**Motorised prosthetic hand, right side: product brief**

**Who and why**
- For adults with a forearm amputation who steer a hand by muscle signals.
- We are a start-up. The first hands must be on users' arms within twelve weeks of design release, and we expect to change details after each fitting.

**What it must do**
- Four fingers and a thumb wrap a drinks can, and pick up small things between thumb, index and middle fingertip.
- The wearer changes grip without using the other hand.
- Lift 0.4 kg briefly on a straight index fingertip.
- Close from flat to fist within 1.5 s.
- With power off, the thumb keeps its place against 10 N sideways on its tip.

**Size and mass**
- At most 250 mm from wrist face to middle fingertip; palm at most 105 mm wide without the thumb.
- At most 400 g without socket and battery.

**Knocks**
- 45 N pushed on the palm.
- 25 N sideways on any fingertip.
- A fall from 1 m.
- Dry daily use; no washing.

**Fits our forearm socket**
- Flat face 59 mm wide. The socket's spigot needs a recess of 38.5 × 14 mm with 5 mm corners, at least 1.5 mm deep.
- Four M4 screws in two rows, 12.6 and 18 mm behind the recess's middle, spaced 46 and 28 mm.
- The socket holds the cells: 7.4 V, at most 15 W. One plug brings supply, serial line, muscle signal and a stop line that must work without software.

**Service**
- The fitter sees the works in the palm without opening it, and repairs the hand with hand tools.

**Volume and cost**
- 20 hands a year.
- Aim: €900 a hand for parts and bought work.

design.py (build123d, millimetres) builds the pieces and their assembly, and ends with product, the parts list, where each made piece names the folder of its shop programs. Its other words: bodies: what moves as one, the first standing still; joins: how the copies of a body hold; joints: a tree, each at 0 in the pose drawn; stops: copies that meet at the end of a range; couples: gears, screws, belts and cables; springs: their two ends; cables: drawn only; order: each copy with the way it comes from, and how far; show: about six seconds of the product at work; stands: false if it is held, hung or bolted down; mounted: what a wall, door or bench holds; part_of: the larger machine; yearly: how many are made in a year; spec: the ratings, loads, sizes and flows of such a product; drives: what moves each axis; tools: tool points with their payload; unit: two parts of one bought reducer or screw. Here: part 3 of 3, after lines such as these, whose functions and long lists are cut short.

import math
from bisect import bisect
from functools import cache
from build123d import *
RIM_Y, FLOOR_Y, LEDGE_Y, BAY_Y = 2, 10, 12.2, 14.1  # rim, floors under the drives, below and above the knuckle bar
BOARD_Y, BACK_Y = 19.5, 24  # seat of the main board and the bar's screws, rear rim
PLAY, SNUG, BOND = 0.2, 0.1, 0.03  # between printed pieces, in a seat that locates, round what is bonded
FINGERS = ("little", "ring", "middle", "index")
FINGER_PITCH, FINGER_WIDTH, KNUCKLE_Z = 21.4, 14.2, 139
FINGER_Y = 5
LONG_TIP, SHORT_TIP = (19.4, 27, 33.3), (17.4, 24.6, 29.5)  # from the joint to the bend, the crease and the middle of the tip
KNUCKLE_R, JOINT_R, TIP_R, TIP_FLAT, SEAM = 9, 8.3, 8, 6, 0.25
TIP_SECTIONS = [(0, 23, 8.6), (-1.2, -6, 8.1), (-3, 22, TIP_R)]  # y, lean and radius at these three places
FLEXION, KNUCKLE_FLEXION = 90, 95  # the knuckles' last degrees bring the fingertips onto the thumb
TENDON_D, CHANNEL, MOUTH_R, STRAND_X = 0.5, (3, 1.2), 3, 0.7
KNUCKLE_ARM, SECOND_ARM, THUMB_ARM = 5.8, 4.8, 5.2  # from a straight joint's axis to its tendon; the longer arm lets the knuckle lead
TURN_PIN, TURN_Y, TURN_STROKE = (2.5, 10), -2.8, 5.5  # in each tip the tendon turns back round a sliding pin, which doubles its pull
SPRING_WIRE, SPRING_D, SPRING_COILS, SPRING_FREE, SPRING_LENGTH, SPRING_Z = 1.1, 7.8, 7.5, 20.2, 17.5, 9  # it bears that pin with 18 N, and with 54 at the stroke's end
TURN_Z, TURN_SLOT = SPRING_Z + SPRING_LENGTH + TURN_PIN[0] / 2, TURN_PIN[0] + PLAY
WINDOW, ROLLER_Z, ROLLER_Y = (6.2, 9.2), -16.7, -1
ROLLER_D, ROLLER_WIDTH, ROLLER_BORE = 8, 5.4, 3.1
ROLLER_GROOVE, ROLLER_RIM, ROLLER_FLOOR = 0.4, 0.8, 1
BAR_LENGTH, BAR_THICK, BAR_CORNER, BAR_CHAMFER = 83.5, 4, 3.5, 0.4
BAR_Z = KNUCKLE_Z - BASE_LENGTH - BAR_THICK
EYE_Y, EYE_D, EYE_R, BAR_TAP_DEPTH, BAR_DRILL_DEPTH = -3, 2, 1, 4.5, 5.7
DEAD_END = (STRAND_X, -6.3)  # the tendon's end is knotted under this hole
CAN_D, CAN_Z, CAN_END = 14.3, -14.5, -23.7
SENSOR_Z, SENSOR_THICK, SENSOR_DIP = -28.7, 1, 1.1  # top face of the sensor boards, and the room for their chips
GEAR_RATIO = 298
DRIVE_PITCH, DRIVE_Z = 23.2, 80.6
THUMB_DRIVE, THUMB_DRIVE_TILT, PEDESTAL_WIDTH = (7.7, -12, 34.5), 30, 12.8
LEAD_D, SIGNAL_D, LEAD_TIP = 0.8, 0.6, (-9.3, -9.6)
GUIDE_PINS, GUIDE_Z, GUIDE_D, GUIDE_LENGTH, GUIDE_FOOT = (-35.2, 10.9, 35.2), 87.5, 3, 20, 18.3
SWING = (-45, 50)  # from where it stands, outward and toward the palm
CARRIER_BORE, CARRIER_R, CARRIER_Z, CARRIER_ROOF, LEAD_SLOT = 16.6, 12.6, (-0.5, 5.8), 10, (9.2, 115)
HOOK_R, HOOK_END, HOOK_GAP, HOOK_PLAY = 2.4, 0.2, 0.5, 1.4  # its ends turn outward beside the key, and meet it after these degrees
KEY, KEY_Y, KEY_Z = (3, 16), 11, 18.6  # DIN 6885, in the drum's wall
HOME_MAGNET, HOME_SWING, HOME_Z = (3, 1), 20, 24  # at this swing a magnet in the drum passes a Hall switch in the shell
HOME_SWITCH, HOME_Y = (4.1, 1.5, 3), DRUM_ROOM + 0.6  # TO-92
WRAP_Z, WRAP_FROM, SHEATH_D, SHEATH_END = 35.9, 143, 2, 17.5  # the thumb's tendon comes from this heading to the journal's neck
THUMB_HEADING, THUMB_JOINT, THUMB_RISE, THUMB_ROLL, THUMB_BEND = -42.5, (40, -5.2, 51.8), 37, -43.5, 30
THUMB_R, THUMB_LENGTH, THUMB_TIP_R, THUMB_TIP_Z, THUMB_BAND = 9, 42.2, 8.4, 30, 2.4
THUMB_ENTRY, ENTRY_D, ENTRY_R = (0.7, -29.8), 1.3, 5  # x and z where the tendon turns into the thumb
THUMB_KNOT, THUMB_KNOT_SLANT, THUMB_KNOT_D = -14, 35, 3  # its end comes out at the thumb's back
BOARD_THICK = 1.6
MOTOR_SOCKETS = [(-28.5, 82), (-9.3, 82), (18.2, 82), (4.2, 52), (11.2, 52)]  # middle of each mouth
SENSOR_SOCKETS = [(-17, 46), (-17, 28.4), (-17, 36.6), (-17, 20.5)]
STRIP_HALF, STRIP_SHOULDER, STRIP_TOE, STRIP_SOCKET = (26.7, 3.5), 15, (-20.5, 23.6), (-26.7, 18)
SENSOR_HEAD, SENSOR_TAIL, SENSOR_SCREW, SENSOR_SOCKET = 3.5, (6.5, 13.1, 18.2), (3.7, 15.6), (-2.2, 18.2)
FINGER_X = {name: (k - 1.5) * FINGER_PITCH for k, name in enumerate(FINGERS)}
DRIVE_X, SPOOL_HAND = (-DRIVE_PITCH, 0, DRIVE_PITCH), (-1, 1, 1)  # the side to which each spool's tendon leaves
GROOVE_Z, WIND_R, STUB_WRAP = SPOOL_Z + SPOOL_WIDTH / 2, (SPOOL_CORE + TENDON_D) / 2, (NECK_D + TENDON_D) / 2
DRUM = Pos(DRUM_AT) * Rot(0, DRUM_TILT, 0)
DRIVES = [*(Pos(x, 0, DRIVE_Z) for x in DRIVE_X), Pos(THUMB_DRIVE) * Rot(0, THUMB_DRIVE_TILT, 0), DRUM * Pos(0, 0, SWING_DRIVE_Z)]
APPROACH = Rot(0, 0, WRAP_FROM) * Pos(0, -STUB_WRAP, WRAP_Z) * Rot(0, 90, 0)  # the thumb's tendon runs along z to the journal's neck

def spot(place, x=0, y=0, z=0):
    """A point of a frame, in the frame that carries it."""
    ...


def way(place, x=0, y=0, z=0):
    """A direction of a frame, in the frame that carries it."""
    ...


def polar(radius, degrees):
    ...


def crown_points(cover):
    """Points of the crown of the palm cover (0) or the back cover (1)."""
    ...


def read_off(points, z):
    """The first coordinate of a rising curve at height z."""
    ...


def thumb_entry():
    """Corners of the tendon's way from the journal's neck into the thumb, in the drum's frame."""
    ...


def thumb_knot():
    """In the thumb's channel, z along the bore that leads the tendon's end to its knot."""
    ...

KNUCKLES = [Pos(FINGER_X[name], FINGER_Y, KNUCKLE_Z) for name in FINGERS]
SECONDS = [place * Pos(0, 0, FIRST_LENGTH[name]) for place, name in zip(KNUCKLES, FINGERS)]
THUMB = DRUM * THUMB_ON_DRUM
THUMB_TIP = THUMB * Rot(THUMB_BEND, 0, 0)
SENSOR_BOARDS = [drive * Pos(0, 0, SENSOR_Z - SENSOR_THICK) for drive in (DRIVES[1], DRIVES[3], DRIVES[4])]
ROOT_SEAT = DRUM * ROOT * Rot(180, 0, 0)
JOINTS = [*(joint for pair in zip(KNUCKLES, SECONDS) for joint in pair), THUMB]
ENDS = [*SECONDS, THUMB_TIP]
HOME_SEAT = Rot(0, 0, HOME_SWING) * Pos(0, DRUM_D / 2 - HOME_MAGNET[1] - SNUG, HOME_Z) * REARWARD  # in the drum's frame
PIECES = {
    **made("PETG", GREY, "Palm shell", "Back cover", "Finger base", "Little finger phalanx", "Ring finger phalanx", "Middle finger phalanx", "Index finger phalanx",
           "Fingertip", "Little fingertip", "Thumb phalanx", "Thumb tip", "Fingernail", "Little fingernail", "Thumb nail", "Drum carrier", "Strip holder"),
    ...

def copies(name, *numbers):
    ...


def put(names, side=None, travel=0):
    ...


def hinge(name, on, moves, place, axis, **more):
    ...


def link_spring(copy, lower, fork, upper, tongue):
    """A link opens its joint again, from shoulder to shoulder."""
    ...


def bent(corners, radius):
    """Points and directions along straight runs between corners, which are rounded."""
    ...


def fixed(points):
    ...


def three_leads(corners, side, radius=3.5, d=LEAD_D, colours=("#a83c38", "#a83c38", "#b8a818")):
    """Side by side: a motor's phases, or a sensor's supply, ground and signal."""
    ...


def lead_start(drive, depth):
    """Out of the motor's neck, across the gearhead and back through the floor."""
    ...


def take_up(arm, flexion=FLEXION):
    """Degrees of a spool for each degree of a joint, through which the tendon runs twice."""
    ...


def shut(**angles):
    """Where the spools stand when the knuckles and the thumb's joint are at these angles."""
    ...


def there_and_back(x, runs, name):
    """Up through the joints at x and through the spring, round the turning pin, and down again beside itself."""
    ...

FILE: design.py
def finger_tendon(k):
    """From its spool round the guide pin, through the bar, over the roller, along the palm side to the tip, and back to its knot under the bar."""
    name, drive = FINGERS[k], max(k - 1, 0)
    turn, y = SPOOL_HAND[drive], WIND_R + 0.6 * (k == 1)
    pin, wrap, eye = Vector(GUIDE_PINS[drive], y, GUIDE_Z), (GUIDE_D + TENDON_D) / 2 + 0.02, Vector(FINGER_X[name], FINGER_Y + EYE_Y, BAR_Z - 0.5)
    roller = spot(KNUCKLES[k], 0, ROLLER_Y - ROLLER_D / 2 + ROLLER_GROOVE - TENDON_D / 2, ROLLER_Z)
    lean = math.atan2(eye.X - pin.X - turn * wrap, eye.Z - pin.Z)
    leave = pin + Vector(math.cos(lean), 0, -math.sin(lean)) * turn * wrap
    start = [(Vector(DRIVE_X[drive], y, GUIDE_Z - wrap), Vector(turn, 0, 0)), (pin - Vector(0, 0, wrap), Vector(turn, 0, 0))]
    if k == 1:
        start.append((pin + Vector(-wrap, 0, 0), Vector(0, 0, 1)))
    through = fixed([*start, *bent([leave, eye, roller], 2.5)])
    through[0][0] = f"{DRIVEN[drive]} spool"
    runs = [("palm", KNUCKLES[k], KNUCKLE_ARM, -1), (f"{name} phalanx", KNUCKLES[k], KNUCKLE_ARM, 1),
            (f"{name} phalanx", SECONDS[k], SECOND_ARM, -1), (f"{name} tip", SECONDS[k], SECOND_ARM, 1)]
    knot = [(spot(KNUCKLES[k], *DEAD_END, z - KNUCKLE_Z), Vector(0, 0, -1)) for z in (BAR_Z + BAR_THICK, BAR_Z - 0.5)]
    return [*through, *there_and_back(-STRAND_X, runs, name), *fixed(knot)]


def thumb_tendon():
    """From its spool through the sheath, round the journal's neck on the drum's axis, up the thumb and back to its knot."""
    neck = [(spot(DRUM, *polar(STUB_WRAP, a), WRAP_Z), way(DRUM, *polar(1, a - 90))) for a in (WRAP_FROM - 90, 7)]
    root = bent([spot(DRUM, *corner) for corner in thumb_entry()], ENTRY_R)[1:]
    knot = bent([spot(THUMB, -STRAND_X, 0.3 - THUMB_ARM, THUMB_KNOT + 3), spot(THUMB * thumb_knot()), spot(THUMB * thumb_knot(), z=THUMB_R + THUMB_KNOT_D + 1)], 1.6)[1:]
    return [["thumb spool", spot(DRIVES[3], -WIND_R, 0, GROOVE_Z), Vector(0, 1, 0)], *fixed([*SHEATH, neck[0]]), *(["drum", p, d] for p, d in (neck[1], *root)),
            *there_and_back(STRAND_X, [("drum", THUMB, THUMB_ARM, -1), ("thumb tip", THUMB_TIP, THUMB_ARM, 1)], "thumb"), *(["drum", p, d] for p, d in knot)]


def joint_steps(n, piece, link, half_bend=0):
    """The tongue goes into the fork, the sleeve between its lugs and the pin through all; the link is hooked in from the back."""
    joint = JOINTS[n - 1] * Rot(half_bend, 0, 0)
    return [put(piece, way(joint * Rot(half_bend, 0, 0), z=1), 11), put(f"Joint sleeve-{n}", way(joint, y=-1), 13), put(f"Joint pin-{n}", way(joint, 1), 16), put(link, way(joint, y=1), 9)]


def tip_steps(k):
    """The turning pin drops in at the foot of its guide and slides up; the spring goes in under it, pressed."""
    back, down = way(ENDS[k], y=1), way(ENDS[k], z=-1)
    return {"group": f"sprung tip {k + 1}", "steps": [put(TIPS[k]), {"put": [f"Turning pin-{k + 1}"], "path": [down * TURN_STROKE, back * 14]}, put(f"Tip spring-{k + 1}", back, 16)]}


def finger_steps(k):
    return {"group": f"{FINGERS[k]} finger", "steps": [
        put(f"Finger base-{k + 1}"), put(f"Base insert-{k + 1}", (0, 0, -1), 6), put(f"Tendon roller-{k + 1}", (0, -1, 0), 14), put(f"Roller pin-{k + 1}", (1, 0, 0), 16),
        *joint_steps(2 * k + 1, PHALANGES[k], LINKS[2 * k]), *joint_steps(2 * k + 2, f"@sprung tip {k + 1}", LINKS[2 * k + 1])]}


def gearmotor_steps(n):
    up = way(DRIVES[n - 1], z=1)
    return {"group": f"gearmotor {n}", "steps": [put([f"Motor stator-{n}", f"Motor rotor-{n}"]), put(f"Encoder magnet-{n}", -up, 4),
                                                 put([f"Gearhead-{n}", f"Gearhead shaft-{n}", f"Gearhead pinion-{n}"], up, 7), put(copies("Motor screw", 2 * n - 1, 2 * n), up, 15)]}


def mount_steps(n):
    up = way(DRIVES[n - 1], z=1)
    return [put(f"@gearmotor {n}", -up, 42 if n == 5 else 12), put(copies("Gearhead screw", 2 * n - 1, 2 * n), up, 10), *[put(f"Spool-{n}", up, 10)] * (n < 5)]


DRIVEN = ("ring", "middle", "index", "thumb", "swing")  # the five drives; the ring finger's also closes the little finger
PHALANGES = [f"{name.capitalize()} finger phalanx-1" for name in FINGERS]
DIGITS = (*FINGERS, "thumb")
TIPS = ["Little fingertip-1", *copies("Fingertip", 1, 2, 3), "Thumb tip-1"]
NAILS = ["Little fingernail-1", *copies("Fingernail", 1, 2, 3), "Thumb nail-1"]
LINKS = [*copies("Joint link", *range(1, 9)), "Thumb joint link-1"]
# Of each joint: its name, the bodies below and above it, the fork and the tongue, and its angles when straight and shut
FLEXING = [*(row for k, name in enumerate(FINGERS) for row in ((f"{name} knuckle", "palm", f"{name} phalanx", f"Finger base-{k + 1}", PHALANGES[k], [0, KNUCKLE_FLEXION]),
                                                              (f"{name} second joint", f"{name} phalanx", f"{name} tip", PHALANGES[k], TIPS[k], [0, FLEXION]))),
           ("thumb flexion", "drum", "thumb tip", "Thumb phalanx-1", TIPS[4], [-THUMB_BEND, FLEXION - THUMB_BEND])]
SHARE = 0.6  # what a free second joint bends for each degree of its knuckle, by their arms and links
KNUCKLE_WIND, SECOND_WIND, SWING_WIND = take_up(KNUCKLE_ARM, KNUCKLE_FLEXION), take_up(SECOND_ARM), STUB_WRAP / WIND_R
WIND = {name: hand * round(KNUCKLE_WIND + SHARE * SECOND_WIND, 2) for name, hand in zip(DRIVEN, SPOOL_HAND)} | {"thumb": round(take_up(THUMB_ARM), 2)}
FIST = round(KNUCKLE_WIND * KNUCKLE_FLEXION + SECOND_WIND * FLEXION)  # a finger's spool, with both joints on their stops
SPOOL_RANGES = [*(sorted((0, hand * FIST)) for hand in SPOOL_HAND), [round(WIND["thumb"] * bend - SWING_WIND * swing) for bend, swing in zip(FLEXING[8][5], SWING[::-1])]]
BAY_RUN, SOCKET_Y, HIGH_RUN = 15.5, BOARD_Y + BOARD_THICK + 1.5, BACK_Y + 1.3  # depth of the leads behind the floor, at the sockets and over the bridge
SHEATH_BEND = spot(DRUM * APPROACH, z=SHEATH_END + 7.5)
SHEATH = bent([spot(DRIVES[3], -WIND_R, y - THUMB_DRIVE[1], GROOVE_Z) for y in (FLOOR_Y + 1, SHEATH_BEND.Y + 0.8)] + [SHEATH_BEND, spot(DRUM * APPROACH, z=SHEATH_END)], 6)
DRUM_UP, BACK, FRONT = way(DRUM, z=1), (0, 1, 0), (0, -1, 0)
SENSOR_MOUTHS = [spot(board, *socket, -0.9) for board, socket in zip(SENSOR_BOARDS, (STRIP_SOCKET, SENSOR_SOCKET, SENSOR_SOCKET))]
SENSOR_RUNS = [[SENSOR_MOUTHS[0] - (5.5, 0, 0), (SENSOR_MOUTHS[0].X - 5.5, SOCKET_Y, SENSOR_SOCKETS[0][1])],
               [(SENSOR_MOUTHS[1].X, BAY_RUN, SENSOR_MOUTHS[1].Z), (-15.5, BAY_RUN, 26), (-23.5, BAY_RUN, SENSOR_SOCKETS[1][1]), (-23.5, SOCKET_Y, SENSOR_SOCKETS[1][1])],
               [(SENSOR_MOUTHS[2].X, HIGH_RUN, SENSOR_MOUTHS[2].Z), (-23.5, HIGH_RUN, 30), (-23.5, SOCKET_Y, SENSOR_SOCKETS[2][1])]]
HOME_LEAD = [*(spot(DRUM, 0, y, HOME_Z - z) for y, z in ((HOME_Y + 1, HOME_SWITCH[2] / 2), (HOME_Y + 1, 3.7), (HIGH_RUN + 1, 3.7))),
             (10, HIGH_RUN + 1, 30), (-14, HIGH_RUN, 24.5), (-21, HIGH_RUN, 24.5), (-21.5, SOCKET_Y, SENSOR_SOCKETS[3][1]), (SENSOR_SOCKETS[3][0], SOCKET_Y, SENSOR_SOCKETS[3][1])]
SWING_LEADS = [*(spot(DRUM, *polar(r, LEAD_SLOT[1]), z) for r, z in ((3.3, 9.05), (LEAD_SLOT[0], 9.05), (LEAD_SLOT[0], 1))),
               *(spot(DRUM, polar(*LEAD_SLOT)[0], HIGH_RUN, z) for z in (1, 9)), *((MOTOR_SOCKETS[4][0], y, z) for y, z in ((HIGH_RUN, 40), (SOCKET_Y, 46), (SOCKET_Y, MOTOR_SOCKETS[4][1])))]

product = {
    "name": "Bionic hand",
    "yearly": 20,
    "part_of": "prosthetic arm",
    "stands": False,
    "mounted": ["Palm shell-1"],
    "pieces": PIECES,
    "bodies": {
        "palm": ["Palm shell-1"],
        **{f"{name} phalanx": [PHALANGES[k], LINKS[2 * k], f"Joint pin-{2 * k + 2}", f"Joint sleeve-{2 * k + 2}"] for k, name in enumerate(FINGERS)},
        **{f"{name} tip": [TIPS[k], NAILS[k], LINKS[min(2 * k + 1, 8)], f"Tip spring-{k + 1}"] for k, name in enumerate(DIGITS)},
        **{f"{name} turning pin": [f"Turning pin-{k + 1}"] for k, name in enumerate(DIGITS)},
        **{f"{name} roller": [f"Tendon roller-{k + 1}"] for k, name in enumerate(FINGERS)},
        # Hub and cup turn a few degrees before the drum follows
        "drum": ["Thumb drum-1", "Thumb phalanx-1", "Drum journal-1", "Drum hub-1", "Clutch washer-1", "Clutch spring-1", "Clutch nut-1", "Gearhead shaft-5",
                 "Release cup-1", "Brake key-1", "Home magnet-1",
                 "Base screw-5", "Base insert-5", "Joint pin-9", "Joint sleeve-9", "Drum bearing outer ring-1", "Pivot bearing inner ring-1"],
        "brake spring": ["Brake spring-1"],
        **{f"{name} spool": [f"Spool-{n}", f"Gearhead shaft-{n}"] for n, name in enumerate(DRIVEN[:4], 1)},
        **{f"{name} rotor": [f"Motor rotor-{n}", f"Gearhead pinion-{n}", f"Encoder magnet-{n}"] for n, name in enumerate(DRIVEN, 1)},
    },

    "joins": [
        # The knurled inserts are melted in, not pressed cold
        *([name, "Palm shell-1", "press"] for name in (*copies("Shell insert", *range(1, 9)), *copies("Wrist insert", 1, 2, 3, 4), "Sensor insert-3", *copies("Guide pin", 1, 2, 3))),
        *([name, "Strip holder-1", "press"] for name in ("Holder insert-1", *copies("Sensor insert", 1, 2))),
        ["Sensor insert-4", "Drum carrier-1", "press"], ["Drum insert-1", "Drum carrier-1", "press"], ["Drum insert-2", "Pivot block-1", "press"],
        *([f"Base insert-{n}", piece, "press"] for n, piece in enumerate((*copies("Finger base", 1, 2, 3, 4), "Thumb phalanx-1"), 1)),
        *([lid, tip, "snap"] for lid, tip in zip(NAILS, TIPS)),
        *([f"Roller pin-{n}", f"Finger base-{n}", "press"] for n in (1, 2, 3, 4)),
        *([f"Joint pin-{n}", row[3], "press"] for n, row in enumerate(FLEXING, 1)),
        *([f"Gearhead pinion-{n}", f"Motor rotor-{n}", "press"] for n in range(1, 6)),
        *([f"Encoder magnet-{n}", f"Motor rotor-{n}", "glue"] for n in range(1, 6)),
        *([f"Spool-{n}", f"Gearhead shaft-{n}", "glue"] for n in range(1, 5)),  # the flat drives it; a retainer that lets go when warmed keeps it on
        ["Drum hub-1", "Gearhead shaft-5", "glue"],  # as the spools
        ["Drum journal-1", "Thumb drum-1", "glue"],  # epoxy, on the flange and on the bell, in deck and horn
        ["Drum bearing inner ring-1", "Drum carrier-1", "glue"], ["Brake ring-1", "Drum carrier-1", "glue"],
        *([name, "Thumb drum-1", "glue"] for name in ("Drum bearing outer ring-1", "Brake key-1", "Home magnet-1")),
        ["Home switch-1", "Palm shell-1", "glue"],
        ["Pivot bearing outer ring-1", "Pivot block-1", "glue"],
        ["Palm cover-1", "Palm shell-1", "snap"],
    ],
    "joints": [
        *(hinge(name, lower, upper, joint, (1, 0, 0), range=ends) for joint, (name, lower, upper, _, _, ends) in zip(JOINTS, FLEXING)),
        *({"name": f"{name} turning pin", "type": "slide", "on": f"{name} tip", "moves": f"{name} turning pin", "at": spot(tip, 0, TURN_Y, TURN_Z), "axis": way(tip, z=-1),
           "range": [0, TURN_STROKE]} for name, tip in zip(DIGITS, ENDS)),
        hinge("thumb swing", "palm", "drum", DRUM, (0, 0, -1), range=list(SWING)),
        hinge("brake spring", "drum", "brake spring", DRUM, (0, 0, 1), range=[-HOOK_PLAY, HOOK_PLAY], holds_by=["Brake spring-1", "Brake ring-1"]),
        *(hinge(f"{name} roller", "palm", f"{name} roller", KNUCKLES[k] * Pos(0, ROLLER_Y, ROLLER_Z), (1, 0, 0)) for k, name in enumerate(FINGERS)),
        *(hinge(f"{name} spool", "palm", f"{name} spool", drive, (0, 0, 1), range=ends) for name, drive, ends in zip(DRIVEN, DRIVES, SPOOL_RANGES)),
        *(hinge(f"{name} rotor", "palm", f"{name} rotor", drive * Pos(0, 0, CAN_Z), (0, 0, 1)) for name, drive in zip(DRIVEN, DRIVES)),
    ],
    # With the hand empty, each spool finds its zero at low current against the stops of its shut joints; the controller then counts its rotor's turns, and stores them at rest.
    # The swing is set anew whenever the drum's magnet passes the home switch, and seeks that switch after its clutch has slipped.
    "stops": [
        *({"joint": name, "at": angle, "between": [tongue, fork]} for name, _, _, fork, tongue, ends in FLEXING for angle in ends),
        *({"joint": f"{name} turning pin", "at": at, "between": [f"Turning pin-{k + 1}", TIPS[k]]} for k, name in enumerate(DIGITS) for at in (0, TURN_STROKE)),
        *({"joint": "thumb swing", "at": angle, "between": ["Thumb drum-1", "Drum carrier-1"]} for angle in SWING),
    ],
    "couples": [
        # A tendon fixes only the sum of a finger's two angles, and these ratios hold while both are free. From 385 degrees of the spool
        # the knuckle stands on its stop and the second joint alone goes on, to the fist at 458. There the little fingertip lies on the palm,
        # and its spring gives the last 1.5 mm of tendon
        *({"follows": f"{name} {joint}", "drive": f"{spool} spool", "ratio": share / WIND[spool], "cable": True}
          for name, spool in zip(FINGERS, ("ring", *DRIVEN)) for joint, share in (("knuckle", 1), ("second joint", SHARE))),
        # Over the whole swing the journal's neck takes up 3.6 mm of this tendon, for which its spool's range is 32 degrees wider
        {"follows": "thumb flexion", "drive": "thumb spool", "ratio": 1 / WIND["thumb"], "cable": True},
        *({"follows": f"{name} rotor", "drive": joint, "ratio": -GEAR_RATIO, "between": [f"Gearhead pinion-{n}", f"Gearhead shaft-{n}"], "unit": True}
          for n, (name, joint) in enumerate(zip(DRIVEN, (*(f"{name} spool" for name in DRIVEN[:4]), "thumb swing")), 1)),
    ],
    "springs": [
        *(link_spring(link, lower, joint, upper, joint * Rot(-ends[0], 0, 0)) for link, joint, (_, lower, upper, _, _, ends) in zip(LINKS, JOINTS, FLEXING)),
        *({"copy": f"Tip spring-{k + 1}", "from": [f"{name} tip", spot(ENDS[k], 0, TURN_Y, SPRING_Z)], "to": [f"{name} turning pin", spot(ENDS[k], 0, TURN_Y, SPRING_Z + SPRING_LENGTH)]}
          for k, name in enumerate(DIGITS)),
    ],
    # A gearhead bears 0.08 N m steadily and 0.245 for a moment. Each motor's current limit is set on the bench to 0.22 N m at the shaft: about 0.65 A, 35 N in the tendon.
    # At full speed a rotor holds 0.21 J. A finger that meets something gives 11 mm of tendon from its tip spring, which with friction takes 0.26 J inside that limit;
    # the controller sees the load by its current and brakes within that way. A knock that opens a bent finger draws on the same 11 mm before it reaches the gears.
    # The swing's clutch slips at 0.2 N m, if the motor runs the thumb into something.
    # A force on the thumb never reaches it: the brake spring leads its torque into the carrier, and the drum's two bearings take the rest.
    "drives": [
        *({"joint": f"{name} spool", "by": [f"Motor stator-{n}", f"Motor rotor-{n}"], "rated": 0.08, "peak": 0.22, "speed": 400} for n, name in enumerate(DRIVEN[:4], 1)),
        {"joint": "thumb swing", "by": ["Motor stator-5", "Motor rotor-5"], "rated": 0.08, "peak": 0.2, "speed": 400},
    ],
    # After friction a finger's two strands pull with 1.5 times the spool's. At the peak a straight index presses with 4.4 N at its tip and a bent one with 8; steadily, with 1.5 and 2.5.
    # So the payload is a brief one, and 0.15 kg may be lifted all day. Ring and little finger share one drive, of which their empty fist takes 0.06 N m.
    "tools": [{"on": TIPS[3], "at": spot(SECONDS[3] * Pos(0, TIP_SECTIONS[2][0], LONG_TIP[2]), y=-TIP_R), "payload_kg": 0.4}],
    # Rails: 7.4 V (8.4 full), 2 A from two protected cells in the socket, through the wrist plug J1, a fuse and a polarity switch; 3.3 V, 0.15 A from the main board's regulator.
    # Motors 1 to 5: three leads each to J2 to J6 and their bridges U2 to U6. By their shunts the controller holds each to its 0.65 A, and all to 2 A; the motors' own peak is not used.
    # Encoders: the finger strip by a ribbon to J7, the thumb flexion's to J8, the swing's to J9; the home switch to J10. Each ribbon stands here as one strand
    # The wrist plug also brings the serial line, the muscle signal and the stop line, whose button in the socket puts all bridges to standby. No brakes, no fan.
    # Tendons: braided polyethylene that breaks above 300 N. Each is knotted in its spool and keeps a spare turn there. The turns on the spools are left out
    "cables": [
        *({"d": TENDON_D, "finish": "grey cord", "through": finger_tendon(k)} for k in range(4)),
        {"d": TENDON_D, "finish": "grey cord", "through": thumb_tendon()},
        {"d": SHEATH_D, "finish": "steel", "through": fixed(SHEATH)},  # the thumb tendon's sheath: close-wound wire with a PTFE liner
        *(lead for drive, (x, z) in zip(DRIVES[:3], MOTOR_SOCKETS)
          for lead in three_leads([*lead_start(drive, BAY_RUN), (x, BAY_RUN, z - 3), (x, BAY_RUN, z + 5.8), (x, SOCKET_Y, z + 5.8), (x, SOCKET_Y, z)], Vector(1, 0, 0))),
        *three_leads([*lead_start(DRIVES[3], 16.5), (3, 16.5, 35.5), (3.4, SOCKET_Y, 41), (MOTOR_SOCKETS[3][0], SOCKET_Y, MOTOR_SOCKETS[3][1])], way(DRIVES[3], 1)),
        *three_leads(SWING_LEADS, way(DRUM, *polar(1, LEAD_SLOT[1] + 90)), 2.6),
        *({"d": SIGNAL_D, "finish": "black plastic", "through": fixed(bent([mouth, *run, (x, SOCKET_Y, z)], 2))} for mouth, run, (x, z) in zip(SENSOR_MOUTHS, SENSOR_RUNS, SENSOR_SOCKETS)),
        *three_leads(HOME_LEAD, way(DRUM, 1), 2.2, SIGNAL_D, ("red", "black", "white")),
    ],
    "order": [
        *(tip_steps(k) for k in range(5)),
        *(finger_steps(k) for k in range(4)),
        {"group": "fingers", "steps": [put("Knuckle bar-1"), *(put(f"@{name} finger", (0, 0, 1), 6) for name in FINGERS), put(copies("Base screw", 1, 2, 3, 4), (0, 0, -1), 8)]},
        *(gearmotor_steps(n) for n in range(1, 6)),
        {"group": "finger drives", "steps": [put("Motor plate-1"), *(step for n in (1, 2, 3) for step in mount_steps(n))]},
        {"group": "thumb drive", "steps": [put("Thumb motor plate-1"), *mount_steps(4)]},
        {"group": "thumb", "steps": [
            put("Thumb phalanx-1"), put("Base insert-5", way(ROOT_SEAT, z=1), 6), *joint_steps(9, "@sprung tip 5", LINKS[8], THUMB_BEND / 2),
            put("Thumb drum-1", way(ROOT_SEAT, z=1), 12), put("Base screw-5", way(ROOT_SEAT, z=1), 35), put("Home magnet-1", way(DRUM * HOME_SEAT, z=1), 4),
            put("Drum journal-1", -DRUM_UP, 42), {"put": ["Brake key-1"], "path": [Vector(FRONT) * KEY[0], -DRUM_UP * 30]}]},
        {"group": "clutch", "steps": [put("Drum hub-1"), put("Release cup-1", DRUM_UP, 30),
                                      *(put(f"Clutch {name}-1", DRUM_UP, 14) for name in ("washer", "spring", "nut"))]},
        {"group": "drum", "steps": [
            put("Drum carrier-1"), put("Sensor insert-4", -DRUM_UP, 6), put("Drum insert-1", BACK, 6), *mount_steps(5),
            put(["Drum bearing inner ring-1", "Drum bearing outer ring-1"], DRUM_UP, 30), put("Brake ring-1", DRUM_UP, 24),
            put("Brake spring-1", DRUM_UP, 24),  # pliers hold it open by its hooks
            put("@clutch", DRUM_UP, 24),
            put("@thumb", DRUM_UP, 42),
            put(["Pivot bearing inner ring-1", "Pivot bearing outer ring-1"], DRUM_UP, 6), put("Pivot block-1", DRUM_UP, 12), put("Drum insert-2", BACK, 6),
            put("Thumb sensor board-2", -DRUM_UP, 5), put("Sensor screw-4", -DRUM_UP, 7)]},
        {"group": "sensor strip", "steps": [
            put("Strip holder-1"), put("Holder insert-1", BACK, 6), put(copies("Sensor insert", 1, 2), (0, 0, -1), 5),
            put("Finger sensor board-1", (0, 0, -1), 5), put(copies("Sensor screw", 1, 2), (0, 0, -1), 7)]},
        put("Palm shell-1"),
        put(copies("Shell insert", *range(1, 9)), BACK, 10),
        put(copies("Wrist insert", 1, 2, 3, 4), (0, 0, -1), 8),
        put("Home switch-1", BACK, 10),
        put("Sensor insert-3", way(DRIVES[3], z=-1), 4),
        put(copies("Guide pin", 1, 2, 3), FRONT, GUIDE_LENGTH + 2),
        put("@drum", FRONT, 30),
        put(copies("Drum screw", 1, 2), BACK, 10),  # the pivot block's last; the thumb's tendon is now drawn through its sheath and laid round the journal's neck, which lies open
        put("@sensor strip", FRONT, 42),
        put("Holder screw-1", BACK, 12),
        {"put": ["Thumb sensor board-1"], "path": [way(DRIVES[3], z=-SENSOR_DIP - PLAY), Vector(FRONT) * 25]},
        put("Sensor screw-3", way(DRIVES[3], z=-1), 14),
        put("@thumb drive", FRONT, 15),
        put(copies("Plate screw", 4, 5), BACK, 28),
        put("@finger drives", FRONT, 30),
        put(copies("Plate screw", 1, 2, 3), BACK, 14),
        put("@fingers", FRONT, 20),
        put(copies("Bar screw", 1, 2, 3), BACK, 10),
        put(NAILS[:4], BACK, 12),  # the fingers' tendons are strung before this step
        put(NAILS[4], way(THUMB_TIP, y=1), 12),
        put("Main board-1", BACK, 10),
        put(copies("Board screw", 1, 2, 3, 4), BACK, 10),
        put("Back cover-1", BACK, 10),
        put(copies("Cover screw", 1, 2, 3, 4), BACK, 12),
        put("Palm cover-1", FRONT, 70),
    ],
    "show": [
        {"move": {"thumb swing": SWING[0], **shut(thumb=-THUMB_BEND)}, "seconds": 0.7},
        {"move": shut(ring=93, middle=93, index=93), "seconds": 1.2},
        {"move": shut(index=0), "seconds": 1.1},
        {"move": {"thumb swing": 48, **shut(ring=0, middle=0, thumb=20)}, "seconds": 1.1},
        {"move": shut(index=90, middle=92.5), "seconds": 1.2},
        {"move": {"thumb swing": 0, **shut(index=0, middle=0, thumb=0)}, "seconds": 1.2},
    ],
    "spec": {"grams": 310, "size": [128, None, 223], "volts": 7.4, "watts": 15, "use": "held", "drop_mm": 1000,
             "loads": [{"on": "Knuckle bar-1", "newtons": 190, "way": [0, 0, -1], "at": [0, FINGER_Y + EYE_Y, BAR_Z + BAR_THICK]},
                       # The wearer pushes with the palm, and the cover's posts pass that on to the shell's floor.
                       *({"on": piece, "newtons": 45, "way": BACK, "at": [0, y, DRIVE_Z]}
                         for piece, y in (("Palm shell-1", FLOOR_Y), ("Palm cover-1", read_off(crown_points(0), DRIVE_Z))))]},
}
